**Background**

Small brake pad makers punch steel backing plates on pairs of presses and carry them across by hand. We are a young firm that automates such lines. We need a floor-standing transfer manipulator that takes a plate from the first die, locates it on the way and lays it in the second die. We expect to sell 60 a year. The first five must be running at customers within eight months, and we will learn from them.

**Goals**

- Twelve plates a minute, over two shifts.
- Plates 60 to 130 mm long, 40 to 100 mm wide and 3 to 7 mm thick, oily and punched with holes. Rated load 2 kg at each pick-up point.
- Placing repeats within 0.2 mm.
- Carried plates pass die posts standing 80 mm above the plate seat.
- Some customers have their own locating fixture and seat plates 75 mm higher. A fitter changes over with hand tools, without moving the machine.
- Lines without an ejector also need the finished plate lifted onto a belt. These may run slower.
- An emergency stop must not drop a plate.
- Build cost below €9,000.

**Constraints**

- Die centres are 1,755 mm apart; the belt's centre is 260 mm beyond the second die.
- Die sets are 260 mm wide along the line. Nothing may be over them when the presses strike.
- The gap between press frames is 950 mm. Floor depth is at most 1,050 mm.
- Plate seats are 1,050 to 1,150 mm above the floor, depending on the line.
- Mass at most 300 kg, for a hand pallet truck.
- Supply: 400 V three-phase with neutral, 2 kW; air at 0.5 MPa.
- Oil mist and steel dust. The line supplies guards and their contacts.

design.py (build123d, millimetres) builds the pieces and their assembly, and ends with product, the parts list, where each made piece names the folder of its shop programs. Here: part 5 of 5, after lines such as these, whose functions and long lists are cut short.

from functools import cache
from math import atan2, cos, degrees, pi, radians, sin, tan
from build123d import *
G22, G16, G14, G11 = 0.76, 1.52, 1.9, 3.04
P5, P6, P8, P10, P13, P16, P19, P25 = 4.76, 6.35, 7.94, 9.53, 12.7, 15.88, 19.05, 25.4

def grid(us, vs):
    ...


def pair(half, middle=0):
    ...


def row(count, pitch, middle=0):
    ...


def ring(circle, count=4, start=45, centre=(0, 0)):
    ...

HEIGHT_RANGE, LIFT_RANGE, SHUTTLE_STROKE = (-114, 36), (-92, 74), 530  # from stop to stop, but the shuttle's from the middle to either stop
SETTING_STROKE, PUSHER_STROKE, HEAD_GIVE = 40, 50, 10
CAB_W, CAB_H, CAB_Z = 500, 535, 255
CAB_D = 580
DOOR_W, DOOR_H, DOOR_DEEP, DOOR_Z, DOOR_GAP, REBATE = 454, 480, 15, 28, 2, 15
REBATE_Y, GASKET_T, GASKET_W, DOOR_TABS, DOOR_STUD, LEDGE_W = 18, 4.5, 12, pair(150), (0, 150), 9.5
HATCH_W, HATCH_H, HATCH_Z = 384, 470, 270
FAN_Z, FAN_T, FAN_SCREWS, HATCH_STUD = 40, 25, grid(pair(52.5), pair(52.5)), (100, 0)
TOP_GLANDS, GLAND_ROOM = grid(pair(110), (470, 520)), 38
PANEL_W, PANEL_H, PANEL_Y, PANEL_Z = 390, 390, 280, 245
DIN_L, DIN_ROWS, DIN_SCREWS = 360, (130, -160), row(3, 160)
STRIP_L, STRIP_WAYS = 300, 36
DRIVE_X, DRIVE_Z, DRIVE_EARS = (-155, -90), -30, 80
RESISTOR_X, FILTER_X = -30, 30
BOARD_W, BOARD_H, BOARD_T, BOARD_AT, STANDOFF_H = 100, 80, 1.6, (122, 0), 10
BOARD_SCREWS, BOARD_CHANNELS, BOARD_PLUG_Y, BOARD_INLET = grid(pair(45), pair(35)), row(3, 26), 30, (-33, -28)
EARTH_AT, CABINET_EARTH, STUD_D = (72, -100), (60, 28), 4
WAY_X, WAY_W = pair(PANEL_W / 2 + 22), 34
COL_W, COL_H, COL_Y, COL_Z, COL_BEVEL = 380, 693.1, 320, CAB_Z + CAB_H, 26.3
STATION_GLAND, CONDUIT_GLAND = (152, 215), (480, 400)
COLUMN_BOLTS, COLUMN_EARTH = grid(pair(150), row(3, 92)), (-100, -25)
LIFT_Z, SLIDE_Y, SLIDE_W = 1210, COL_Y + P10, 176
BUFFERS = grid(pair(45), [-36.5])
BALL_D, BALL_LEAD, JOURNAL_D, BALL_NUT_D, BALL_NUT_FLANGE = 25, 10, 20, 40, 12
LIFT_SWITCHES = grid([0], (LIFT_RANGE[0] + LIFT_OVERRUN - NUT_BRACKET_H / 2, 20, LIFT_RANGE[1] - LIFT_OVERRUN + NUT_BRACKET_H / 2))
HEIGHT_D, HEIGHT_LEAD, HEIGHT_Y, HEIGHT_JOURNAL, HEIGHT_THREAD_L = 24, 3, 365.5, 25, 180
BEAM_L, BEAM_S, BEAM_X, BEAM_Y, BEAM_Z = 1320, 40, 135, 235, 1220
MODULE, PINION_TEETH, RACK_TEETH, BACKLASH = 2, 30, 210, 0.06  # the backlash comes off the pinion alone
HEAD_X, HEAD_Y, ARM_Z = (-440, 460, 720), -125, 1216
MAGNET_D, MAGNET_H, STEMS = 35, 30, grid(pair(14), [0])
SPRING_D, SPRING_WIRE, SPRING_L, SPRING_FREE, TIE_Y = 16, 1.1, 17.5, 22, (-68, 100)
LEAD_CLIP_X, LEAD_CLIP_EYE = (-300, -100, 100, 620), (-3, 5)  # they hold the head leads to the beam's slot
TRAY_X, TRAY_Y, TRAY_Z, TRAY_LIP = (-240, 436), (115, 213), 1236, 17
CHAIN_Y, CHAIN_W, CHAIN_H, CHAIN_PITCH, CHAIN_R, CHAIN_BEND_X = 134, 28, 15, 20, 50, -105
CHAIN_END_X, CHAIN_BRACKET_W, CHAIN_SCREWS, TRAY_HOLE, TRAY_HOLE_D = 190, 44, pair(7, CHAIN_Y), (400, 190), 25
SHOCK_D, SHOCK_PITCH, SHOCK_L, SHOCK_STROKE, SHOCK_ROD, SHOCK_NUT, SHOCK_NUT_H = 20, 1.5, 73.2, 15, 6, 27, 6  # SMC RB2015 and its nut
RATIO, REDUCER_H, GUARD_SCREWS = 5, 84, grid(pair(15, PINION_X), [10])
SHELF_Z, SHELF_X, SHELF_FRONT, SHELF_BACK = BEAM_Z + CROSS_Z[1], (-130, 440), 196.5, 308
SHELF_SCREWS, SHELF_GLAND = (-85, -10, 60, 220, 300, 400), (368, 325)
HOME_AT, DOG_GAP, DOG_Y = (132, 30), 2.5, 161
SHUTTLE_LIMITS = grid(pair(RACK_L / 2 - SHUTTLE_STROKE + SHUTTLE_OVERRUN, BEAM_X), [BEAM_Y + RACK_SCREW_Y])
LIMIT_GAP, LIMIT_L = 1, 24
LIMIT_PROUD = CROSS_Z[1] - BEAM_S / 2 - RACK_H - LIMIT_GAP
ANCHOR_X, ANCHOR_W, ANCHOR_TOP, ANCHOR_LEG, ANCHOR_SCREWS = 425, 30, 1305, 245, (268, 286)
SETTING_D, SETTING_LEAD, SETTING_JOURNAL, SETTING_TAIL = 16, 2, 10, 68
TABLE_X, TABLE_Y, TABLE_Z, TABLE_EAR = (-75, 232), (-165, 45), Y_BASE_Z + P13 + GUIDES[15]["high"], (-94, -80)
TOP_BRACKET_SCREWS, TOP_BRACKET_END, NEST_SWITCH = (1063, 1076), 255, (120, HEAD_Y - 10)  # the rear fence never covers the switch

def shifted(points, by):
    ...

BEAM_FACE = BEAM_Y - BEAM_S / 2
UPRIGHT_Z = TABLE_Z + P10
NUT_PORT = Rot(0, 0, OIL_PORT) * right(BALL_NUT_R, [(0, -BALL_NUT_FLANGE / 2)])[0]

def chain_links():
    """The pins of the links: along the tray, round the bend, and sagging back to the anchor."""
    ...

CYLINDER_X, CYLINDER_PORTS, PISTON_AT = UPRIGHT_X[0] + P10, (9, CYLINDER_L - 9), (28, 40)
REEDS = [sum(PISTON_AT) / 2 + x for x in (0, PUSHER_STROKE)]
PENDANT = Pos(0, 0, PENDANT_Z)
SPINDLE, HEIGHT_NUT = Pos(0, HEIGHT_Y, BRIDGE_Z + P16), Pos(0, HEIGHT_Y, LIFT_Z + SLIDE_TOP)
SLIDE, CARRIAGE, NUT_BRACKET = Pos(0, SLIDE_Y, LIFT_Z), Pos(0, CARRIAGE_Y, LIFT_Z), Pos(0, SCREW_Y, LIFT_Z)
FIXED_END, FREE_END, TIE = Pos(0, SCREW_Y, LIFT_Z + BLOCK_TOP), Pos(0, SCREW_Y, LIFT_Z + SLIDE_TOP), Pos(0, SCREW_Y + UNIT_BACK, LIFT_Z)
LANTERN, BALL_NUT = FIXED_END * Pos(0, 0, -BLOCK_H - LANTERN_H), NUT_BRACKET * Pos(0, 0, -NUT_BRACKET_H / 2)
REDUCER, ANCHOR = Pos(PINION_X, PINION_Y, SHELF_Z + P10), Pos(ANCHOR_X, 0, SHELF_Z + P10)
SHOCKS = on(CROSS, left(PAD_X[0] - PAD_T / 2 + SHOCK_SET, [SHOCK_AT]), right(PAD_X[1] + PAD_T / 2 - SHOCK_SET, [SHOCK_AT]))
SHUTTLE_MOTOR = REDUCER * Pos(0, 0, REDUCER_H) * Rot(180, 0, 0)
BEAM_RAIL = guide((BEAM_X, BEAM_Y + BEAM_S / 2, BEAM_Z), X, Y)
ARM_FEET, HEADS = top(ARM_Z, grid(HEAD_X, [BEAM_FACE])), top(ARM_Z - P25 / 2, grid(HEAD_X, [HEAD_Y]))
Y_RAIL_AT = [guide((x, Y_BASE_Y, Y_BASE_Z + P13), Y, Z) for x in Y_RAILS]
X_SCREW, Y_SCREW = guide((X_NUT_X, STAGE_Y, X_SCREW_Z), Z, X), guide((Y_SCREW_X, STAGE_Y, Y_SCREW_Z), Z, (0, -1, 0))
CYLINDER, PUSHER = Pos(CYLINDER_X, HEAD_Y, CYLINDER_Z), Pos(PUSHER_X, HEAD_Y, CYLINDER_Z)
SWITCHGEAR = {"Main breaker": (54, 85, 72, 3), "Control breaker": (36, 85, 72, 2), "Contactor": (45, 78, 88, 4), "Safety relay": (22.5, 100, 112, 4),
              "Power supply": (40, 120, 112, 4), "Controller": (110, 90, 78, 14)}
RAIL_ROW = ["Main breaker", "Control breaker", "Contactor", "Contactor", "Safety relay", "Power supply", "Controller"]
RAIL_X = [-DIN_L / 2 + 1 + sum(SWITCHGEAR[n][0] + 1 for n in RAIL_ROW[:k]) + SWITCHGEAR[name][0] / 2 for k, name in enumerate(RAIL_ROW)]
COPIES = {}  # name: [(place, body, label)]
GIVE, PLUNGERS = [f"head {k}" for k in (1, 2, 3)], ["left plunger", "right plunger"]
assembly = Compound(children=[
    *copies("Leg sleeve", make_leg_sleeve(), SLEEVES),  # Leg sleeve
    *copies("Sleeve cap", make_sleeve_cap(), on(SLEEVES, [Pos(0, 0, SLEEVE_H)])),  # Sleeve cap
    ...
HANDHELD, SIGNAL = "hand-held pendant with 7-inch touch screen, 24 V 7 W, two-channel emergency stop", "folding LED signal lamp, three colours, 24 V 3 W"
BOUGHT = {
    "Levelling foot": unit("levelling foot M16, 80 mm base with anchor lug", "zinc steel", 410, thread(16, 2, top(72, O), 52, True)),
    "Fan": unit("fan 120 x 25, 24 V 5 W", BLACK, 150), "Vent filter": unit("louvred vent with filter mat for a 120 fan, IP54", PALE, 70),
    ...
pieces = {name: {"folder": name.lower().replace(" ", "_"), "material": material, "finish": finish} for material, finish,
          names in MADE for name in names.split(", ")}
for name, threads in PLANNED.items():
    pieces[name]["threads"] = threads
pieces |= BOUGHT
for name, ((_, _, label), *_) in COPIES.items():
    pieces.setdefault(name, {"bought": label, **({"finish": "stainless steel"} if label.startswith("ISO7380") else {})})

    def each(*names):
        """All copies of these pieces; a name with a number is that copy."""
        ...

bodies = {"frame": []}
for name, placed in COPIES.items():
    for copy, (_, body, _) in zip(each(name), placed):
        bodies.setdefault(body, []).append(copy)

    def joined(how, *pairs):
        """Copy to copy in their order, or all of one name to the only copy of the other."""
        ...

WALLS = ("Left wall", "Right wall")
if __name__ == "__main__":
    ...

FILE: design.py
    joins = [
        *joined("weld", ("Sleeve cap", "Leg sleeve"), ("Sleeve pad", "Leg sleeve"), ("Leg foot", "Leg")),  # MIG throughout
        *joined("weld", *[(f"Leg sleeve-{k + 1}", f"Cross brace-{k // 2 + 1}") for k in range(4)],
                *[(f"Sleeve pad-{k + 1}", f"Side rail-{k % 2 + 1}") for k in range(4)]),
        *joined("weld", *[(wall, part) for wall in WALLS for part in ("Cabinet floor", "Cabinet top", "Cabinet front", "Cabinet back", "Bulkhead",
                "Door rebate")]),
        *joined("weld", *[(side, part) for side in ("Column left", "Column right") for part in ("Column face", "Column back", "Column base")]),
        *joined("weld", ("Shoulder", "Column face"), ("Shoulder", "Column back"), ("Slide stop", "Column face"), ("Bridge ledge-1", "Column left"),
                ("Bridge ledge-2", "Column right"), ("Column base", "Column face"), ("Hood face", "Hood")),
        *joined("weld", ("Stand cheek", "Stand foot"), ("Stand cheek", "Stand top"), ("Stand apron", "Stand top"), ("Door tab", "Door")),
        *joined("weld", ("Well tube", "Cabinet top"), ("Well floor", "Well tube"), ("Door ledge", "Door rebate")),
        *joined("press", ("Bulkhead clinch nut", "Bulkhead"), ("Earth clinch nut", "Bulkhead"), ("Hatch clinch nut", "Cabinet back"),
                ("Plate clinch nut", "Door"), ("Floor clinch nut", "Cabinet floor"),
                *[(name, WALLS[k // len(FAN_SCREWS)]) for k, name in enumerate(each("Vent clinch nut"))],
                ("Hook clinch nut", "Door"), ("Panel clinch nut", "Electrical panel"), ("Standoff clinch nut", "Electrical panel"),
                ("Cover clinch nut", "Drive cover"),
                ("Trough clinch nut", "Cable trough"), ("Earth stud-1", "Door"), ("Earth stud-2", "Cabinet hatch")),
        *joined("glue", ("Door gasket", "Door rebate")),
        *joined("tie", *[(tie, f"Arm-{k // len(TIE_Y) + 1}") for k, tie in enumerate(each("Cable tie"))]),
        *joined("press", ("Bridge bush", "Bridge"), ("Lip seal", "Bearing cap"), ("Setting bush-1", "End block-2"),
                ("Setting bush-2", "End block-1"),
                ("Setting bush-3", "Front bracket"), ("Setting bush-4", "Rear bracket"), ("Floating bearing inner ring", "Ball screw"),
                ("Bearing block dowel", "Bearing block"), ("Cheek dowel", "Cheek"), ("Shelf dowel", "Cross plate"), ("X rail dowel", "X base"),
                ("Y rail dowel", "Y base"), *[(name, "Height slide") for name in ("Guide dowel", "Lift rail dowel", "Top plate dowel")],
                *[(name, f"{into}-{k // len(STEMS) + 1}") for part, into in (("Head bush", "Head block"), ("Head stem", "Magnet carrier"))
                  for k, name in enumerate(each(part))]),
        *joined("clamp", ("Coupling", "Ball screw"), ("Coupling", "Lift servo shaft"), ("Reducer input", "Shuttle servo shaft")),
        *joined("clamp", *[(name, "DIN rail-1") for name in SWITCHGEAR], ("Terminal strip", "DIN rail-2"), ("Lead clip", "Beam")),
    ]

    # Order of assembly
    UP, DOWN, FRONT, BACK, LEFT, RIGHT = (0, 0, 1), (0, 0, -1), (0, -1, 0), (0, 1, 0), (-1, 0, 0), (1, 0, 0)

    def put(names, way=None, travel=None, **more):
        names = each(*names.split(", "))
        return [{"put": names, **({"from": list(way), "travel": travel} if way else {}), **more}]

    def singly(names, way, travel):
        return [step for name in each(*names.split(", ")) for step in put(name, way, travel)]

    def axial(names, travel=None):
        """Screws, nuts and fittings go in along their own axes."""
        ways = {}
        for copy in each(*names.split(", ")):
            name, _, number = copy.rpartition("-")
            place, _, label = COPIES[name][int(number) - 1]
            way = tuple(round(v, 4) + 0 for v in Plane(place).z_dir)
            ways.setdefault((way, travel or int(label.rpartition("x")[2]) + 3), []).append(copy)
        return [{"put": names, "from": list(way), "travel": far} for (way, far), names in ways.items()]

    def inside(names, opening):
        """Screws and nuts in the cabinet come in by the door or the hatch, and turn off to their places."""
        steps = []
        for copy in each(*names.split(", ")):
            name, _, number = copy.rpartition("-")
            place = COPIES[name][int(number) - 1][0]
            out = Plane(place).z_dir * opening
            x, y, _ = place.position + out
            moves = [out, *([(-x / 2, 0, 0)] if abs(x) > 170 else []), (0, -y - 100 if y < PANEL_Y else CAB_D + 100 - y, 0)]
            steps += put(copy, path=[[round(v, 2) + 0 for v in move] for move in moves])
        return steps

    def group(name, *steps):
        return [{"group": name, "steps": [step for some in steps for step in some]}]

    def numbers(name, *which):
        return ", ".join(f"{name}-{k}" for k in which)

    def leg(k):
        bolts = range(4 * k - 3, 4 * k + 1)
        return [*group(f"leg {k}", put(f"Leg-{k}"), put(f"Leg foot-{k}", DOWN, 20)), *put(f"@leg {k}", DOWN, 300),
                *axial(numbers("Leg washer", *bolts), 60), *axial(numbers("Leg bolt", *bolts), 70),
                *group(f"foot {k}", put(f"Levelling foot-{k}"), put(f"Foot nut-{k}", UP, 60)), *put(f"@foot {k}", DOWN, 50)]

    def end_stop(k):
        """The shock absorber is set and locked in its pad on the bench."""
        return [*group(f"end stop {k}", put(f"End pad-{k}"), axial(f"Shock absorber-{k}, Shock plunger-{k}", 80), axial(f"Shock locknut-{k}", 60)),
                *put(f"@end stop {k}", FRONT, 10)]

    def head(k):
        two = (2 * k - 1, 2 * k)
        return [*group(f"arm {k}", put(f"Head block-{k}"), put(numbers("Head bush", *two), UP, 15), put(f"Head spring-{k}", DOWN, 30),
                       group(f"magnet {k}", put(f"Magnet carrier-{k}"), put(numbers("Head stem", *two), UP, 10), put(f"Magnet-{k}", DOWN, 10),
                             axial(f"Magnet screw with thread lock-{k}")),
                       put(f"@magnet {k}", DOWN, 35), axial(numbers("Stem washer", *two), 5), axial(numbers("Stem screw with thread lock", *two)),
                       put(f"Arm-{k}", UP, 20), axial(numbers("Head screw", *two)), put(f"Arm foot-{k}", BACK, 10), axial(numbers("Arm screw", *two))),
                *put(f"@arm {k}", FRONT, 40), *axial(numbers("Arm foot screw", *two)), *put(numbers("Cable tie", *two), in_place="tied")]

    order = [
        *put("Cross brace-1"), *put("Leg sleeve-1", LEFT, 20), *put("Leg sleeve-2", RIGHT, 20), *put("Sleeve pad-1, Sleeve pad-2", BACK, 20),
        *put("Side rail", BACK, 20),
        *put("Sleeve pad-3, Sleeve pad-4", BACK, 20), *put("Leg sleeve-3, Leg sleeve-4", BACK, 20), *put("Cross brace-2", UP, 330), *put("Sleeve cap", UP, 20),

        *[step for k in (1, 2, 3, 4) for step in leg(k)],
        *group("bulkhead", put("Bulkhead"), axial("Bulkhead clinch nut, Earth clinch nut", 6)),
        *group("back", put("Cabinet back"), axial("Hatch clinch nut", 6)),
        *group("left wall", put("Left wall"), axial(numbers("Vent clinch nut", 1, 2, 3, 4), 6)),
        *group("right wall", put("Right wall"), axial(numbers("Vent clinch nut", 5, 6, 7, 8), 6)),
        *group("roof", put("Cabinet top"), put("Well tube", DOWN, 10), put("Well floor", DOWN, 10), axial("Drain screw")),
        *group("rebate", put("Door rebate"), put("Door ledge", FRONT, 10)),
        *group("cabinet", put("Cabinet floor"), axial("Floor clinch nut", 6), put("@bulkhead", UP, 20), put("@rebate", UP, 20), put("@left wall", LEFT, 20),
               put("@right wall", RIGHT, 20), put("@roof", UP, 190), put("Cabinet front", FRONT, 20), put("@back", BACK, 20)),
        *put("@cabinet", UP, 280), *axial("Floor screw"), *put("Door gasket", FRONT, 25),
        *axial("Vent filter-1, Vent filter-2", 10), *axial("Vent screw", 22), *axial("Roof gland", 20), *inside(numbers("Gland nut", 7, 8, 9, 10), 100),
        *put("Dump valve", path=[[100, 0, 0], [0, 250, 0]]), *axial("Dump valve screw"),
        *[step for name, x in zip(each("Edge trim"), WAY_X) for step in put(name, path=[[0, -30, 0], [-x / 2, 0, 0], [0, 0, 25], [0, -300, 0]])],
        *group("column", put("Column face"), put("Slide stop", BACK, 30), put("Column base", BACK, 30), put("Column left", LEFT, 80),
               put("Column right", RIGHT, 80),
               put("Bridge ledge", UP, 40), put("Shoulder", BACK, 240), put("Column back", BACK, 20)),
        *put("@column", UP, 30), *axial("Column washer", 5), *axial("Column bolt"), *axial("Toothed washer-3", 5), *axial("Earth screw-3"),
        *axial("Lead bushing", 14),
        *axial("Cable gland, Column gland, Air tube gland", 20), *inside(numbers("Gland nut", 1, 2, 3, 4) + ", Air gland nut", 100),
        *put("Gland nut-5", path=[[0, 30, 0], [-60, 0, 0], [0, 240, 0]]), *put("Gland nut-6", path=[[-70, 0, 0], [0, 120, 0]]),
        *group("lift unit", put("Height slide"), axial("Guide dowel, Lift rail dowel, Top plate dowel", 20), put("Lift rail", BACK, 10),
               axial("Lift rail screw", 32), put("Lift block-2, Lift block-4", UP, 195), put("Lift block-1, Lift block-3", DOWN, 240),
               group("bearing block", put("Bearing block"), axial("Bearing block dowel", 15)), put("@bearing block", BACK, 15), axial("Bearing block screw"),
               put("Motor lantern", DOWN, 10), axial("Lantern screw"),
               group("ball screw", put("Ball screw, Ball nut"), put("Nut bracket", UP, 210), axial("Ball nut screw"), axial("Oil fitting", 10),
                     put("Seal collar", DOWN, 85), group("bearing cap", put("Bearing cap"), put("Lip seal", UP, 10)), put("@bearing cap", DOWN, 85),
                     put("Fixed bearing outer ring-1, Fixed bearing inner ring-1", DOWN, 75),
                     put("Fixed bearing outer ring-2, Fixed bearing inner ring-2", DOWN, 60), put("Locknut", DOWN, 45)),
               put("@ball screw", UP, 80), axial("Bearing cap screw"),
               *[put(f"Lift buffer-{k + 1}", path=[[0, 0, 12], [2 * x, 0, 0]]) for k, (x, _) in enumerate(BUFFERS)],
               put("Carriage plate", RIGHT, 240), axial("Lift block screw"), axial("Nut bracket screw"),
               group("top plate", put("Top plate"), put("Floating bearing outer ring, Floating bearing inner ring", DOWN, 15), axial("Retaining washer", 5),
                     axial("Retaining screw"), put("Height nut", DOWN, 20), axial("Height nut screw"), axial("Lift buffer-3, Lift buffer-4", 12)),
               put("@top plate", UP, 30), axial("Top plate screw"), put("Tie bar", BACK, 10), axial("Tie bar screw"), axial("Lift switch", 26),
               put("Coupling", DOWN, 70), put("Lift servo, Lift servo shaft", DOWN, 40), axial("Lift servo screw")),
        *put("@lift unit", path=[[0, 6, 0], [0, 0, 740]]), *put("Slide clamp", FRONT, 15), *axial("Clamp bolt"),
        *group("bridge", put("Bridge"), put("Bridge bush", UP, 20)), *put("@bridge", UP, 50), *axial("Bridge washer", 5), *axial("Bridge screw"),
        *put("Thrust bearing housing washer, Thrust bearing shaft washer", UP, 30), *put("Height screw", UP, 240), *put("Thrust cap", UP, 45),
        *axial("Thrust cap screw"),
        *group("hood", put("Hood"), put("Hood face-1", FRONT, 10), put("Hood face-2", BACK, 10), put("Lamp grommet", UP, 8),
               put("Lamp base, Lamp lens, Lamp pivot", UP, 10), axial("Lamp screw"),
               axial("Oil cup", 12), axial("Oil cup nut", 10)),
        *put("@hood", UP, 115), *axial("Hood screw"),
        *put("Limit strap", FRONT, 10), *axial("Strap screw"), *put("Lower limit switch", FRONT, 10), *axial("Limit switch screw"),
        *group("stand", put("Stand foot"), put("Stand cheek-1", LEFT, 10), put("Stand cheek-2", RIGHT, 10), put("Stand top", UP, 10),
               put("Stand apron", FRONT, 10)),
        *put("@stand", FRONT, 340), *axial("Stand bolt", 140),
        *group("shuttle", put("Cross plate"), put("Cheek", BACK, 10), axial("Cheek front screw"), axial("Cheek dowel", 15), axial("Cheek buffer", 12),
               end_stop(1), end_stop(2), axial("End pad screw with thread lock"),
               group("beam", put("Beam"), put("Shuttle rail", BACK, 10), axial("Shuttle rail screw", 30), put("Shuttle block-1", LEFT, 640),
                     put("Shuttle block-2", RIGHT, 640),
                     put("Rack", UP, 10), axial("Rack screw"), singly("Slot nut", RIGHT, 1270),
                     put("Beam end-1", LEFT, 10), put("Beam end-2", RIGHT, 10), axial("Beam end screw"),
                     put("Tray clip, Chain bracket", FRONT, 10), axial("Clip screw with thread lock, Chain bracket screw with thread lock"),
                     put("Chain tray", UP, 25), axial("Tray screw with thread lock"), put("Tray grommet", UP, 8),
                     put("Centre dog", UP, 20), axial("Centre dog screw with thread lock")),
               put("@beam", FRONT, 40), axial("Shuttle block screw"),
               group("shuttle drive", put("Reducer case, Reducer output, Reducer input"), put("Pinion", DOWN, 28),
                     axial("Pinion set screw with thread lock", 20), put("Drive shelf", DOWN, 35), axial("Reducer screw"),
                     put("Shuttle servo, Shuttle servo shaft", UP, 40), axial("Shuttle servo screw"), axial("Shelf gland", 20), axial("Shelf gland nut", 10),
                     group("trough", put("Cable trough"), axial("Trough clinch nut", 6)), put("@trough", DOWN, 45), axial("Trough screw with thread lock")),
               put("@shuttle drive", UP, 30), axial("Shelf screw"), axial("Shelf dowel", 25), axial("Shuttle limit switch, Rack lubricator", 14),
               put("Pinion guard", BACK, 45),
               axial("Guard screw with thread lock"), put("Junction box", UP, 10), axial("Junction screw with thread lock"),
               group("cover", put("Drive cover"), axial("Cover clinch nut", 6)), put("@cover", UP, 200), axial("Drive cover screw with thread lock"),
               put("Cover grommet", RIGHT, 8), put("Drive front", UP, 180), axial("Drive front screw with thread lock"),
               put("Drive lid", UP, 50), axial("Lid screw with thread lock"), put("Chain anchor", UP, 40), axial("Anchor screw with thread lock"),
               put("Switch bracket", UP, 50), axial("Switch bracket screw with thread lock"),
               put("Shuttle switch-1", UP, 45), put("Shuttle switch-2", RIGHT, 10), axial("Shuttle switch screw"),
               put("Drag chain", path=[[0, 0, 17], [0, -60, 0]]), axial("Chain screw with thread lock")),
        *put("@shuttle", FRONT, 100), *axial("Cheek rear screw"),
        *[step for k in (1, 2, 3) for step in head(k)],
        *[step for name, x in zip(each("Lead clip"), LEAD_CLIP_X)
          for step in put(name, FRONT, 10, turn={"at": [x, BEAM_FACE, BEAM_Z], "axis": [0, 1, 0], "angle": 90})],
        *group("x base", put("X base"), axial("X rail dowel", 15), put("X rail", UP, 10), axial("X rail screw", 25), put("X block-1, X block-2", LEFT, 140),
               put("X block-3, X block-4", RIGHT, 155),
               group("end block 1", put("End block-1"), put("Setting bush-2", RIGHT, 15)),
               group("end block 2", put("End block-2"), put("Setting bush-1", LEFT, 15)),
               group("x screw", put("Setting screw-1"), put("Setting nut-1", LEFT, 90), put("@end block 1", LEFT, 20), put("@end block 2", RIGHT, 72),
                     put("Knob", RIGHT, 55), axial("Hub set screw with thread lock-1", 10)),
               put("@x screw", UP, 40), axial("End block screw")),
        *put("@x base", UP, 20), *axial("X base screw"), *put("X carriage", UP, 10), *axial("X block screw", 20), *axial("X nut screw"),
        *put("Y base", UP, 10), *axial("Y base screw"), *axial("Y rail dowel", 15), *put("Y rail", UP, 10), *axial("Y rail screw", 25),
        *put("Y block-2, Y block-4", BACK, 115), *put("Y block-1, Y block-3", FRONT, 115),
        *put("Grease block", UP, 10), *axial("Grease block screw", 32), *put("Switch spacer", RIGHT, 10), *put("Stage switch", RIGHT, 10),
        *axial("Stage switch screw"),
        *group("rear bracket", put("Rear bracket"), put("Setting bush-4", FRONT, 15)), *put("@rear bracket", BACK, 10), *axial("Rear bracket screw"),
        *group("y screw", put("Setting screw-2"), put("Setting nut-2", BACK, 90), put("Nut arm", DOWN, 45), axial("Y nut screw")),
        *put("@y screw", path=[[0, -20, 0], [-120, 0, 0]]),
        *group("front bracket", put("Front bracket"), put("Setting bush-3", BACK, 15)), *put("@front bracket", FRONT, 100), *axial("Front bracket screw"),
        *put("Bracket tie", LEFT, 20), *axial("Bracket tie screw"), *axial("Clamp lever", 30),
        *put("Handwheel, Handwheel cap, Handwheel handle, Handwheel pivot", FRONT, 50), *axial("Hub set screw with thread lock-2", 10),
        *put("Station table", UP, 10), *axial("Y block screw"), *axial("Nut arm screw"), *axial("Y clamp screw"),
        *group("cylinder", put("Left upright"), put("Valve, Valve coil", LEFT, 10), axial("Valve screw"), put("Cylinder barrel, Piston rod", RIGHT, 105),
               axial("Cylinder nut", 90), axial("Rod nut", 22), put("Pusher bracket", LEFT, 22)),
        *group("right upright", put("Right upright"), put("Top bracket", RIGHT, 10), axial("Top bracket screw")),
        *group("nest", put("Nest plate"), put("Pusher rail", DOWN, 10), axial("Pusher rail screw", 16), put("Pusher block", LEFT, 55), axial("Nest switch", 10),
               put("Front fence", UP, 10), axial("Front fence screw"), put("@cylinder", DOWN, 30), axial("Nest screw-1, Nest screw-2"),
               put("@right upright", RIGHT, 65), axial(numbers("Nest screw", 3, 4, 5)), axial("Flow control", 9), axial("Pusher block screw")),
        *put("@nest", UP, 25), *axial("Upright screw"), *put("Pusher jaw", LEFT, 25), *axial("Pusher jaw screw with thread lock"),
        *put("Pusher vee", UP, 20), *axial("Vee screw with thread lock"),
        *put("End jaw, Rear fence", UP, 20), *axial("Slot washer", 5), *axial("Slot screw"), *axial("Thumb screw", 16),
        *put("Entry guide, Fence doubler, Stop dog", FRONT, 10), *axial("Guide screw"), *put("Fence lip", UP, 10), *axial("Lip screw"),
        *put("Isolator", path=[[-90, 0, 0], [0, 0, -70], [0, 160, 0]]), *put("Isolator handle", RIGHT, 15), *axial("Isolator screw"),
        *put("Filter regulator, Pressure gauge", LEFT, 10), *axial("Regulator screw", 70),
        *[step for name in each("Regulator nut") for step in put(name, path=[[100, 0, 0], [0, 0, -60], [0, 200, 0]])],
        *group("panel", put("Electrical panel"), axial("Panel clinch nut, Standoff clinch nut", 6), put("DIN rail", FRONT, 10), axial("DIN rail screw", 14),
               singly(", ".join(dict.fromkeys(RAIL_ROW)), RIGHT, 370), put("Terminal strip", RIGHT, 340),
               put("Servo drive, Braking resistor, Mains filter", FRONT, 20), put("Toothed washer-1", FRONT, 5), axial("Unit screw, Earth screw-1"),
               axial("Board standoff", 8), put("Magnet board", FRONT, 10), axial("Board screw")),
        *put("@panel", FRONT, 370), *axial("Panel screw"),
        *[step for name in ("Toothed washer-2", "Earth screw-2") for step in put(name, path=[[0, -80, 0], [0, 0, 40], [0, -280, 0]])],
        *group("door", put("Door"), put("Door tab", DOWN, 10), axial("Plate clinch nut, Hook clinch nut", 6), put("Earth stud-1", FRONT, 14),
               axial("Stud washer-1", 12), axial("Earth nut-1", 12), axial("Lock", 28), axial("Lock nut", 25), put("Rating plate, Pendant hook", FRONT, 10),
               axial("Plate screw, Hook screw")),
        *put("@door", turn={"at": [0, 0, CAB_Z + DOOR_Z], "axis": [1, 0, 0], "angle": 2}, path=[[0, 0, 8], [0, -16, 0], [0, 0, 12], [560, 0, 0]]),
        *put("Lock cam", path=[[0, 10, 0], [0, 0, -8], [0, 280, 0], [0, 0, -30], [110, 0, 0], [0, 320, 0]]),
        *put("Cam screw", path=[[0, 280, 0], [110, 0, 0], [0, 320, 0]]),
        *group("hatch", put("Cabinet hatch"), put("Earth stud-2", BACK, 14), axial("Stud washer-2", 12), axial("Earth nut-2", 12), put("Fan", FRONT, 10),
               axial("Vent filter-3", 10), axial("Fan screw", 52), axial("Fan nut", 12)), *put("@hatch", BACK, 110), *axial("Hatch screw"),
        *put("Column cover", BACK, 10), *axial("Column cover screw"),
        *put(", ".join(name for name, piece in BOUGHT.items() if piece["bought"] == HANDHELD), path=[[0, 0, 12], [0, -90, 0]]),
    ]

    def joint(name, kind, on, moves, at, axis, reach=None, **more):
        return {"name": name, "type": kind, "on": on, "moves": moves, "at": list(at.position), "axis": list(axis), **({"range": list(reach)} if reach else {}),
                **more}

    PINION_MM = pi * MODULE * PINION_TEETH / 360  # a degree of the pinion

    def run(body, *corners, r=0):
        """Straight runs between the corners, bent at the radius; without one, a free curve through the points."""
        p = [Vector(c) for c in corners]
        if not r:
            return [(body, q, (p[min(k + 1, len(p) - 1)] - p[max(k - 1, 0)]).normalized()) for k, q in enumerate(p)]
        ways = [(b - a).normalized() for a, b in zip(p, p[1:])]
        points = [(body, p[0], ways[0])]
        for corner, a, b in zip(p[1:], ways, ways[1:]):
            lead = r * tan(radians(a.get_angle(b)) / 2)
            points += [(body, corner - a * lead, a), (body, corner + b * lead, b)]
        return [*points, (body, p[-1], ways[-1])]

    def cable(d, finish, *legs):
        """Each leg is a body and its corners; between two legs the cable hangs free. A leg in a list is a free curve."""
        points = [point for leg in legs for point in run(*leg, r=0 if isinstance(leg, list) else 3.05 * d)]
        points = [b for a, b in zip([None, *points], points) if a is None or (b[1] - a[1]).length > 1.5]
        return {"d": d, "finish": finish, "through": [[body, [round(v, 1) for v in at], [round(v, 3) + 0 for v in way]] for body, at, way in points]}

    def terminal(k, pole, side):
        """On the kth unit of the upper rail, above (1) or below (-1)."""
        wide, high, deep, poles = SWITCHGEAR[RAIL_ROW[k]]
        return RAIL_X[k] + row(poles, wide / poles)[pole], PANEL_Y + 16 - deep, CAB_Z + PANEL_Z + DIN_ROWS[0] + side * 0.4 * high

    def jumper(d, finish, a, b, y):
        return cable(d, finish, ("frame", a, (a[0], y, a[2]), (b[0], y, b[2]), b))

    def to_strip(k, x, y):
        """From behind the bulkhead, through its right cable way, down into the terminal strip."""
        way, deep, z, end = 209 + 15 * (k % 2), 245 + 17 * (k % 2), 388 + 9 * (k // 2), STRIP_X[-1 - k // 2]
        return [(end, deep, STRIP_TOP), (end, deep, z), (way, deep, z), (way, 330, z), (x, y, z)]

    def to_drive(k, x, y, plug):
        """From behind the bulkhead, through its left cable way, to a drive's motor terminals (0) or encoder socket (1)."""
        way, z, (socket, face) = -213 - 12 * plug, 432 + 20 * k + 10 * plug, ((-11, 103), (13, 105))[plug]
        return [(DRIVE_X[k] + socket, face, z), (DRIVE_X[k] + socket, 58, z), (way, 58, z), (way, 330, z), (x, y, z)]

    def roof(gland, n):
        """Where the nth of six leads rises through this gland in the cabinet's top."""
        return shifted(GLAND_WAYS, TOP_GLANDS[gland])[n]

    def to_station(n):
        """Up the column and out through the gland in its face."""
        (x, z), (a, b), (u, v) = STATION_GLAND, roof(2, n), GLAND_WAYS[n]
        return [(a, b, 840), (x + u, b - 50, 900), (x + u, b - 50, COL_Z + z + v), (x + u, COL_Y - 50, COL_Z + z + v)]

    def small_lead(d, finish, k, n, *corners, slide=()):
        """From the terminal strip into the column."""
        return cable(d, finish, ("frame", *to_strip(k, *roof(1, n)), (*roof(1, n), 845), *corners), *([("slide", *slide)] if slide else []))

    def shuttle_lead(d, source, u, v, *end):
        """Up the column, through its right wall, and in a hanging loop to the gland in the shelf."""
        (y, z), (gx, gy), (rise,) = CONDUIT_GLAND, SHELF_GLAND, shifted([(u, v)], TOP_GLANDS[3])
        y, z, gx, gy = y + u, COL_Z + z + v, gx - v, gy + u
        return cable(d, RUBBER, ("frame", *source(*rise), (*rise, 850), (125 - v, y, 930), (125 - v, y, z), (245 + u, y, z), (235 + u, 345, z + 8),
                                 (240 + u, 325 + u, z - 15)),
                     ("carriage", (gx, gy, SHELF_Z - 30), (gx, gy, 1297 + u), (gx - 6, 272 + v, 1291 + u), *end))

    def head_lead(k, *face):
        """From the junction box through the drag chain, along the beam's face and under the arm."""
        u, x, pins = 5.5 * (k - 1), HEAD_X[k], chain_links()
        y, box_y, high, low = CHAIN_Y + u, 257 + u / 2, ANCHOR_TOP + CHAIN_H / 2, TRAY_Z + G14 + CHAIN_H / 2
        through = [(pin.X, y, pin.Y) for pin in pins[::2]]
        turn = min(range(len(through)), key=lambda n: through[n][0])
        return cable(4.5, RUBBER, ("carriage", (289, box_y, 1283 + u), (312, 265, 1288 + u), (345, 265, 1289 + u), (385, 215 + u, high + 6),
                                   (455 - u, 185, high + 2), (455 - u, y, high), (ANCHOR_X, y, high)),
                     ["carriage", *through[:turn:-1]], ["beam", *through[turn - 1::-1]],
                     ("beam", (CHAIN_END_X + 12, y, low), (330, y, low), (TRAY_HOLE[0] + u, TRAY_HOLE[1] - 25, low + 9),
                      (TRAY_HOLE[0] + u, TRAY_HOLE[1], low + 9), (TRAY_HOLE[0] + u, TRAY_HOLE[1], 1218 - u), face[0]),
                     *([["beam", *face]] if face[1:] else []), ("beam", (x, 150, 1200), (x, TIE_Y[0] - 3, 1200)),
                     (GIVE[k], (x, HEAD_Y + 20, 1188), (x, HEAD_Y + MAGNET_D / 2, 1188)))

    def station_lead(d, finish, start, n, x, *end):
        """From the column's gland in a hanging loop, which lets both stages run to their stops, onto the table."""
        u, v = GLAND_WAYS[n]
        return cable(d, finish, ("frame", *start, *to_station(n)), ["frame", *[(STATION_GLAND[0] + u, y, z + v) for y, z in STATION_LOOP]],
                     ("y stage", (x, TABLE_Y[1] + 10, ON_TABLE), *end))

    def on_board(x, y):
        return BOARD_AT[0] + x, PANEL_Y - STANDOFF_H - 12, CAB_Z + PANEL_Z + BOARD_AT[1] + y

    RUBBER, SHEATH, SERVO, EARTH, AIR = "black rubber", "#a9abb0 plastic", "#e8741c plastic", "#8fc020 plastic", "#3b8fe0 plastic"
    STRIP_X, STRIP_TOP, STRIP_FACE = row(STRIP_WAYS, STRIP_L / STRIP_WAYS), 365, PANEL_Y - 32
    GLAND_WAYS, ON_TABLE, LIMIT_TAIL = [(0, 0), *ring(12, 5, 0)], UPRIGHT_Z + 3.5, SHELF_Z - LIMIT_PROUD + LIMIT_L
    CLIPPED = [(x, BEAM_FACE - LEAD_CLIP_EYE[1], BEAM_Z + LEAD_CLIP_EYE[0]) for x in LEAD_CLIP_X]
    STATION_LOOP = ((228, 968), (200, 936), (162, 924), (124, 936), (98, 972))
    # Supply rails
    #   400 V 3N+PE, 16 A: left gland, isolator, main breaker, filter, two contactors in series,
    #     then one phase and neutral to each 230 V drive (5.5 A, 17 A peak); 2.5 mm2
    #   230 V, 4 A: control breaker, ahead of the contactors, to the power supply
    #   24 V, 5 A: power supply to controller, safety relay, magnet board, pendant, fan, lamp, two valves, brake and switches; 3 A in all
    #   Air, 0.5 MPa: lockable shut-off, filter regulator, 6 mm tube, dump valve, valve, two flow controls, cylinder
    # Loads and inputs
    #   Lift servo and its brake: left drive and its brake output, 4 x 1.5 + 2 x 0.5 mm2; its encoder: the same drive, by a shielded lead of its own
    #   Shuttle servo, and its encoder: right drive, by two leads in the hanging loop; that drive brakes into its own resistor, the lift's into the one on the panel
    #   Three magnets, 0.25 A each: one H-bridge each on the magnet board;
    #     with their Hall switches and the shuttle's four switches they share the loop's third lead to the junction box
    #   Shuttle switches: the one on the trough sees the dog at mid-stroke and permits the presses; the one at the right sees the rack, and so the side;
    #   Lift, limit, stage, nest and reed switches, and the press signals: controller inputs, by the terminal strip; valve and lamp: controller outputs
    #   Emergency stop button: two channels in the pendant's cord to the safety relay, in series with the line's guard contacts;
    #     a category 1 stop: its instant contacts open both drives' quick-stop inputs and drop the dump valve, which vents the pusher;
    #     the shuttle brakes at 15 m/s2 (0.10 m and 0.12 s), the lift at peak force (7 mm), and 0.2 s later the delayed contacts take their torque off
    #     and drop both contactors and the brake; the magnets stay on. If the mains fail, each drive's dynamic brake shorts its motor
    #   Oil: the cup on the hood feeds the ball nut, the lubricator in the shelf the rack, and each lift and shuttle block has its cartridge
    #   Earth: from the mains cord to the strip's earth terminals, and from there to panel, cabinet, door, hatch and column; lift unit and carriage by their motors' leads
    # Leads of several cores are drawn as one; neutral wires, ring lugs and ferrules are left out
    cables = [
        cable(14.5, RUBBER, ("frame", (-280, 480, 330), (213, 480, 330), (213, 495, 706))),  # mains
        cable(9, RUBBER, ("frame", (213, 480, 740), (213, 330, 735), (RAIL_X[0], 330, 735), (RAIL_X[0], 245, 735), (RAIL_X[0], 245, 672.5))),  # isolator to main breaker
        jumper(4, RUBBER, terminal(0, 2, -1), terminal(1, 0, 1), 180), jumper(4, RUBBER, terminal(1, 1, -1), terminal(5, 0, -1), 150),
        jumper(4.5, RUBBER, terminal(0, 1, -1), (FILTER_X, 232, 525), 100), jumper(4.5, RUBBER, (FILTER_X + 15, 232, 420), terminal(2, 2, 1), 140),
        jumper(4.5, RUBBER, terminal(2, 1, -1), terminal(3, 1, -1), 172),
        *[jumper(4.5, RUBBER, terminal(3, k, 1), (x - 11, 103, 492), 80 - 8 * k) for k, x in enumerate(DRIVE_X)],
        jumper(4, RUBBER, (DRIVE_X[0] - 11, 103, 415), (RESISTOR_X, 258, 415), 85),
        *[jumper(3, SHEATH, terminal(4, 2 * k, -1), (x + 13, 105, 485), 44 + 6 * k) for k, x in enumerate(DRIVE_X)],  # safe torque off, and the brake's 24 V
        *[jumper(3, SHEATH, terminal(4, 3, 1), (x + 13, 105, 470), 32 + 6 * k) for k, x in enumerate(DRIVE_X)],  # quick stop
        jumper(3, SHEATH, terminal(4, 3, -1), (STRIP_X[28], STRIP_FACE, 320), 146),  # to the dump valve
        cable(3.5, RUBBER, ("frame", *to_strip(15, -190, 430), (-190, 430, 612), (-224, 430, 612))),  # dump valve
        *[jumper(3, SHEATH, terminal(4, k, 1), terminal(2 + k, 3, 1), 158 - 5 * k) for k in (0, 1)],  # contactor coils
        jumper(3, SHEATH, terminal(5, 1, 1), terminal(4, 2, 1), 162), jumper(3, SHEATH, terminal(5, 2, 1), terminal(6, 1, 1), 160),  # 24 V
        jumper(3, SHEATH, terminal(5, 2, -1), on_board(*BOARD_INLET), 160), jumper(3, SHEATH, terminal(5, 3, -1), (STRIP_X[25], STRIP_FACE, 360), 152),
        jumper(3, SHEATH, terminal(4, 1, -1), (STRIP_X[17], STRIP_FACE, 360), 160),  # stop circuit
        *[jumper(4, SHEATH, terminal(6, 1 + k, -1), (x + 13, 105, 500), 60 + 6 * k) for k, x in enumerate(DRIVE_X)],  # pulse and direction
        jumper(4.5, SHEATH, terminal(6, 13, -1), (STRIP_X[23], STRIP_FACE, 360), 170),  # inputs
        *[jumper(3, SHEATH, terminal(6, 5 + 3 * k, -1), on_board(x - 6, BOARD_PLUG_Y), 190) for k, x in enumerate(BOARD_CHANNELS)],  # hold and release
        *[jumper(3, SHEATH, on_board(x + 7, BOARD_PLUG_Y), (STRIP_X[27 + k], STRIP_FACE, 360), 205) for k, x in enumerate(BOARD_CHANNELS)],  # magnet outputs
        jumper(3, EARTH, (STRIP_X[26], STRIP_FACE, 360), (EARTH_AT[0], PANEL_Y - 2, 400), 225),
        jumper(3, EARTH, (STRIP_X[25], STRIP_FACE, 320), (CABINET_EARTH[0], PANEL_Y - 1, CAB_Z + CABINET_EARTH[1]), 225),
        cable(4, EARTH, ("frame", *to_strip(12, 226, 440), (226, 440, 680), (216, 492, 680))),  # from the mains cord
        cable(4, EARTH, ("frame", *to_strip(13, 140, 480), (140, 480, 300), (HATCH_STUD[0], 545, 300), (HATCH_STUD[0], 545, CAB_Z + HATCH_Z),
                         (HATCH_STUD[0], CAB_D - 6, CAB_Z + HATCH_Z))),  # hatch
        small_lead(4, EARTH, 14, 0, (-85, 480, 845), (COLUMN_EARTH[0], 421, 845), (COLUMN_EARTH[0], 421, COL_Z + P13 + 3)),  # column
        cable(4, EARTH, ("frame", (STRIP_X[21], STRIP_FACE, 320), (STRIP_X[21], 200, 320), (150, 120, 275), (90, 40, 275),
                         (0, 40, CAB_Z + DOOR_Z + DOOR_STUD[1]), (0, 8, CAB_Z + DOOR_Z + DOOR_STUD[1]))),  # door
        cable(18, RUBBER, ("pendant", (89, -32, 358), (89, -32, 350)),
              ["frame", (62, -42, 303), (0, -48, 280), (-62, -46, 277), (-106, -38, 305), (-92, -28, 350), (-35, -24, 362), (25, -32, 348), (93, -68, 314),
                           (150, -90, 250), (215, -95, 197), (275, -90, 193), (320, -66, 236), (318, -24, 290), (262, -10, 304), (183, -11, 299),
                           (95, -14, 278), (0, -20, 264), (-100, -14, 272), (-197, -10, 300),
                           (-275, -10, 302), (-333, 20, 314), (-328, 72, 326)],
              ("frame", (-278, 90, 330), (-170, 90, 330), (-120, 150, 340), (-120, 232, 340))),  # pendant, in spiral wrap
        cable(9, SHEATH, ("frame", (STRIP_X[1], 232, 345), (STRIP_X[1], 195, 345), (-205, 205, 400), (-205, 200, 695), (-330, 200, 695), (-330, 200, 635),
                          (-222, 200, 635), (-222, 190, 385), (STRIP_X[0], 180, 332),
                          (STRIP_X[0], 232, 332))),  # press signals, looped back until the presses are joined
        cable(3.5, RUBBER, ("frame", *to_strip(0, 85, 535), (85, 535, 590), (85, 567, 590), (60, 567, 590))),  # fan
        *[cable(d, SERVO if plug == 0 else RUBBER, ("frame", *to_drive(0, *rise, plug), (*rise, 890)), ("slide", (x, 510, 940), (x, 510, z), (x, y, z)))
          for (plug, d, x, y, z), rise in zip(((0, 7.5, 6, 486, 866), (1, 6, -5, 482, 773)), shifted(grid(pair(4.5), [0]), TOP_GLANDS[0]))],  # lift servo
        *[small_lead(3.5, SHEATH, 1 + k, 1 + k, (-158 - 6 * k, 526, 890), (-158 - 6 * k, 526, 945),
                     slide=((-16 - 6 * k, 526, 1060), (-16 - 6 * k, 526, LIFT_Z + z), (0, 510, LIFT_Z + z)))
          for k, (_, z) in enumerate(LIFT_SWITCHES)],  # lift switches, with slack for the height setting
        small_lead(3.5, SHEATH, 4, 4, (-139, 490, 870), (-139, 360, 900), (-139, 360, 998), (-139, 303, 998), (-174, 308, 1010), (-174, 308, 1034),
                   (-155, 308, 1034)),  # limit switch
        small_lead(4, SHEATH, 5, 5, (-70, 540, 875), (122, 540, 900), (122, 540, 1468), (122, 400, 1468), (122, 400, 1505)),  # lamp
        shuttle_lead(7, lambda x, y: to_drive(1, x, y, 0), 0, 4.3, (245, 276, 1291), (245, 268, 1391), (206, 268, 1391)),
        shuttle_lead(6, lambda x, y: to_drive(1, x, y, 1), 4, -2.5, (255, 280, 1295), (255, 264, 1438), (202, 264, 1438)),
        shuttle_lead(6.5, lambda x, y: to_strip(6, x, y), -4, -2.5, (305, 271, 1285), (280, 265, 1283)),
        cable(3, SHEATH, ("carriage", (HOME_AT[0], 161, 1297), (HOME_AT[0] + 6, 161, 1312), (165, 183, 1312), (185, 183, 1263), (330, 183, 1263),
                          (350, 190, 1286), (350, 279, 1297), (300, 279, 1299), (280, 257, 1314), (280, 257, 1296.5))),
        cable(3, SHEATH, ("carriage", (*SHUTTLE_LIMITS[0], LIMIT_TAIL), (*SHUTTLE_LIMITS[0], 1298), (50, 195, 1290), (70, 188, 1263), (325, 188, 1263),
                          (344, 195, 1290), (344, 267, 1302), (300, 267, 1303),
                          (250, 257, 1322), (250, 257, 1296.5))),
        cable(3, SHEATH, ("carriage", (*SHUTTLE_LIMITS[1], LIMIT_TAIL), (*SHUTTLE_LIMITS[1], 1310), (250, 243, 1310), (250, 243, 1296.5))),
        cable(3, SHEATH, ("carriage", (497, 222, 1296.7), (497, 222, 1324), (400, 250, 1324), (345, 273, 1300), (300, 273, 1301), (265, 257, 1318),
                          (265, 257, 1296.5))),
        head_lead(0, (370, 205, 1219), (345, 206, 1217), (261, 206, 1207), (185, 206, 1200), CLIPPED[2], (0, 208, 1213), CLIPPED[1],
                  (-215, 206, 1226), CLIPPED[0], (-385, 204, 1216), (-425, 180, 1200)),
        head_lead(1, (430, 185, 1203)),
        head_lead(2, (425, 196, 1200), (460, 196, 1198), (520, 206, 1212), CLIPPED[3], (675, 204, 1216), (708, 180, 1200)),
        cable(6, AIR, ("frame", (-274, 416, 775), (-274, 380, 775), (-305, 370, 735), (-305, 370, 675), (-195, 370, 675), (-195, 430, 675), (-226, 430, 675))),
        station_lead(6, AIR, [(-226, 430, 645), (-170, 430, 645), (-170, 445, 585), (70, 445, 585), (*roof(2, 0), 630)], 0,
                     110, (110, 20, ON_TABLE), (110, -15, 1045), (110, -50, 1045)),
        station_lead(4, RUBBER, to_strip(7, *roof(2, 1)), 1, 84, (84, 15, ON_TABLE), (84, -20, 1053), (84, -49, 1053)),  # valve
        station_lead(3.5, SHEATH, to_strip(8, *roof(2, 2)), 2, NEST_SWITCH[0], (NEST_SWITCH[0], -102, ON_TABLE), (NEST_SWITCH[0], -102, 1069),
                     (NEST_SWITCH[0], NEST_SWITCH[1] + 4, 1069)),  # nest switch
        *[station_lead(3, RUBBER, to_strip(9 + k, *roof(2, 3 + k)), 3 + k, x, (x, -40, ON_TABLE), (x, -70, 1057), (x, -122, 1057)) for k,
          x in enumerate(CYLINDER_X + x for x in REEDS)],  # reed switches
        cable(5.5, SHEATH, ("frame", *to_strip(11, *roof(2, 5)), *to_station(5)), ("y stage", (180, 55, ON_TABLE), (180, -178, ON_TABLE), (160, -178, 995)),
              ["x stage", (94, -160, 935), (68, -140, 938), (58, -128, 958), (58, -128, 964.2)]),  # stage switch
        *[cable(4, AIR, ("y stage", (x, -144.5, 1028), (x, -144.5, 1015), (x + 2, -116, 1015), (x + 4, y, 1028.5), (port, y, 1028.5), (port, y, 1055),
                         (port, -72, 1055))) for x, y, port in ((146.5, -85, 114), (246.5, -91.5, 100))],
        cable(4, "#e4e2d8 plastic", ("frame", (-127, 350, 1477), (-127, 350, 1420), (-173, 350, 1400), (-173, 350, 1372), (-173, 303, 1372), (-182, 314, 1300),
                                     (-182, 314, 1010), (-172, 301, 998), (-143, 301, 998), (-143, 380, 998), (-150, 450, 1040)),
              ("carriage", *[(BALL_NUT * NUT_PORT * Pos(0, 0, out)).position for out in (60, 12)])),  # oil line to the ball nut
    ]
    product = {
        "name": "Brake pad line transfer manipulator (Cartesian robot)",
        "yearly": 60,
        "pieces": pieces,
        "bodies": bodies,
        "joins": joins,

        "joints": [
            joint("height screw", "hinge", "frame", "height screw", SPINDLE, UP),
            joint("height", "slide", "frame", "slide", SLIDE, UP, HEIGHT_RANGE, holds_by=["Slide clamp-1", "Column face-1"], after={"lift": LIFT_RANGE[1]}),
            joint("lift", "slide", "slide", "carriage", CARRIAGE, UP, LIFT_RANGE),
            joint("lift rotor", "hinge", "slide", "lift rotor", FIXED_END, UP),
            joint("shuttle", "slide", "carriage", "beam", BEAM_RAIL, RIGHT, pair(SHUTTLE_STROKE)),
            joint("pinion", "hinge", "carriage", "pinion", REDUCER, UP),
            joint("shuttle rotor", "hinge", "carriage", "shuttle rotor", SHUTTLE_MOTOR, UP),
            *[joint(body, "slide", "carriage", body, place, way, (0, SHOCK_STROKE)) for body, place, way in zip(PLUNGERS, SHOCKS, (RIGHT, LEFT))],
            *[joint(f"{body} give", "slide", "beam", body, place, UP, (0, HEAD_GIVE)) for body, place in zip(GIVE, HEADS)],
            joint("knob", "hinge", "frame", "knob", X_SCREW, RIGHT),
            joint("station x", "slide", "frame", "x stage", X_SCREW, RIGHT, pair(SETTING_STROKE), holds_by=["Clamp lever-1", "X rail-1"]),
            joint("handwheel", "hinge", "x stage", "handwheel", Y_SCREW, BACK),
            joint("station y", "slide", "x stage", "y stage", Y_RAIL_AT[0], BACK, pair(SETTING_STROKE), holds_by=["Y clamp screw-1", "Y base-1"]),
            joint("station slide", "slide", "y stage", "pusher", PUSHER, RIGHT, (0, PUSHER_STROKE)),  # the rod draws in to clamp
            joint("pendant off its hooks", "slide", "frame", "pendant", PENDANT, UP, (0, 12), loose=True),
        ],
        "couples": [
            {"follows": "height screw", "drive": "height", "ratio": -360 / HEIGHT_LEAD, "between": ["Height screw-1", "Height nut-1"]},
            {"follows": "lift rotor", "drive": "lift", "ratio": -360 / BALL_LEAD, "between": ["Ball screw-1", "Ball nut-1"], "unit": True},
            {"follows": "pinion", "drive": "shuttle", "ratio": 1 / PINION_MM, "between": ["Pinion-1", "Rack-1"]},
            {"follows": "shuttle rotor", "drive": "pinion", "ratio": RATIO, "between": ["Reducer input-1", "Reducer output-1"], "unit": True},
            {"follows": "knob", "drive": "station x", "ratio": -360 / SETTING_LEAD, "between": ["Setting screw-1", "Setting nut-1"]},
            {"follows": "handwheel", "drive": "station y", "ratio": -360 / SETTING_LEAD, "between": ["Setting screw-2", "Setting nut-2"]},
        ],
        "followers": [{"joint": body, "between": [f"Shock plunger-{k + 1}", f"Beam end-{k + 1}"], "toward": -1} for k, body in enumerate(PLUNGERS)],
        # The two ends of the pusher's stroke lie inside its cylinder, and those of a plunger inside its shock absorber
        "stops": [{"joint": name, "at": at, "between": [a, b]} for name, at, a, b in (
            ("height", HEIGHT_RANGE[0], "Height slide-1", "Slide stop-1"), ("height", HEIGHT_RANGE[1], "Top plate-1", "Bridge-1"),
            ("lift", LIFT_RANGE[0], "Carriage plate-1", "Lift buffer-1"), ("lift", LIFT_RANGE[1], "Carriage plate-1", "Lift buffer-3"),
            ("shuttle", -SHUTTLE_STROKE, "Beam end-2", "End pad-2"), ("shuttle", SHUTTLE_STROKE, "Beam end-1", "End pad-1"),
            *[(body, at, f"Shock plunger-{k + 1}", f"Shock absorber-{k + 1}") for k, body in enumerate(PLUNGERS) for at in (0, SHOCK_STROKE)],
            *[(f"head {k} give", 0, f"Stem washer-{2 * k}", f"Head bush-{2 * k}") for k in (1, 2, 3)],
            *[(f"head {k} give", HEAD_GIVE, f"Magnet carrier-{k}", f"Head block-{k}") for k in (1, 2, 3)],
            ("station x", -SETTING_STROKE, "Setting nut-1", "Setting bush-2"), ("station x", SETTING_STROKE, "Setting nut-1", "Setting bush-1"),
            ("station y", -SETTING_STROKE, "Setting nut-2", "Setting bush-3"), ("station y", SETTING_STROKE, "Setting nut-2", "Setting bush-4"),
            ("station slide", 0, "Piston rod-1", "Cylinder barrel-1"), ("station slide", PUSHER_STROKE, "Piston rod-1", "Cylinder barrel-1"))],
        "springs": [{"copy": f"Head spring-{k + 1}", "from": ["beam", list((place * Pos(0, 0, P6 + SPRING_L)).position)],
                     "to": [GIVE[k], list((place * Pos(0, 0, P6)).position)]} for k, place in enumerate(HEADS)],
        "slings": [["Drag chain-1", "carriage", "beam"]],
        # 2.39 N m rated and 7.2 peak, at 90% through the ball screw and 93% through reducer and rack; 0.5 MPa on the rod side of the piston
        "drives": [
            {"joint": "lift", "by": ["Lift servo-1", "Lift servo shaft-1"], "rated": 1350, "peak": 4000, "speed": 500, "brake": True},
            {"joint": "shuttle", "by": ["Shuttle servo-1", "Shuttle servo shaft-1"], "rated": 370, "peak": 1100, "speed": 1750},
            {"joint": "station slide", "by": ["Cylinder barrel-1", "Piston rod-1"], "rated": 120, "peak": 130, "speed": 300},
        ],
        "tools": [{"on": f"Magnet-{k + 1}", "at": list((place * Pos(0, 0, -MAGNET_H)).position), "payload_kg": 2} for k, place in enumerate(HEADS)],
        "tolerances": {"together": [["Drive shelf", "Cross plate"], ["Top plate", "Height slide"]]},
        "cables": cables,
        "order": order,
        # The nest is set by its knob. In a cycle of 4.2 s the jaw locates a plate, head 2 takes it to the next die, and head 1 brings a new one from the die before
        "show": [{"move": move, "seconds": seconds} for move, seconds in (
            ({"station x": -38, "lift": 20}, 1), ({"station slide": PUSHER_STROKE}, 0.4), ({"shuttle": -358}, 0.6), ({"station slide": 0}, 0.3),
            ({"lift": -79}, 0.3), ({"lift": 20}, 0.3),
            ({"shuttle": 495}, 0.95), ({"lift": -79}, 0.3), ({"lift": 20}, 0.3), ({"shuttle": 0}, 0.75), ({"station x": 0, "lift": 0}, 1))],
        # It stands free to 11 degrees. In work each foot is anchored to the floor, as a stop at peak force would rock it; the anchors are left out
        "spec": {"grams": 260000, "volts": 400, "watts": 2000},
    }
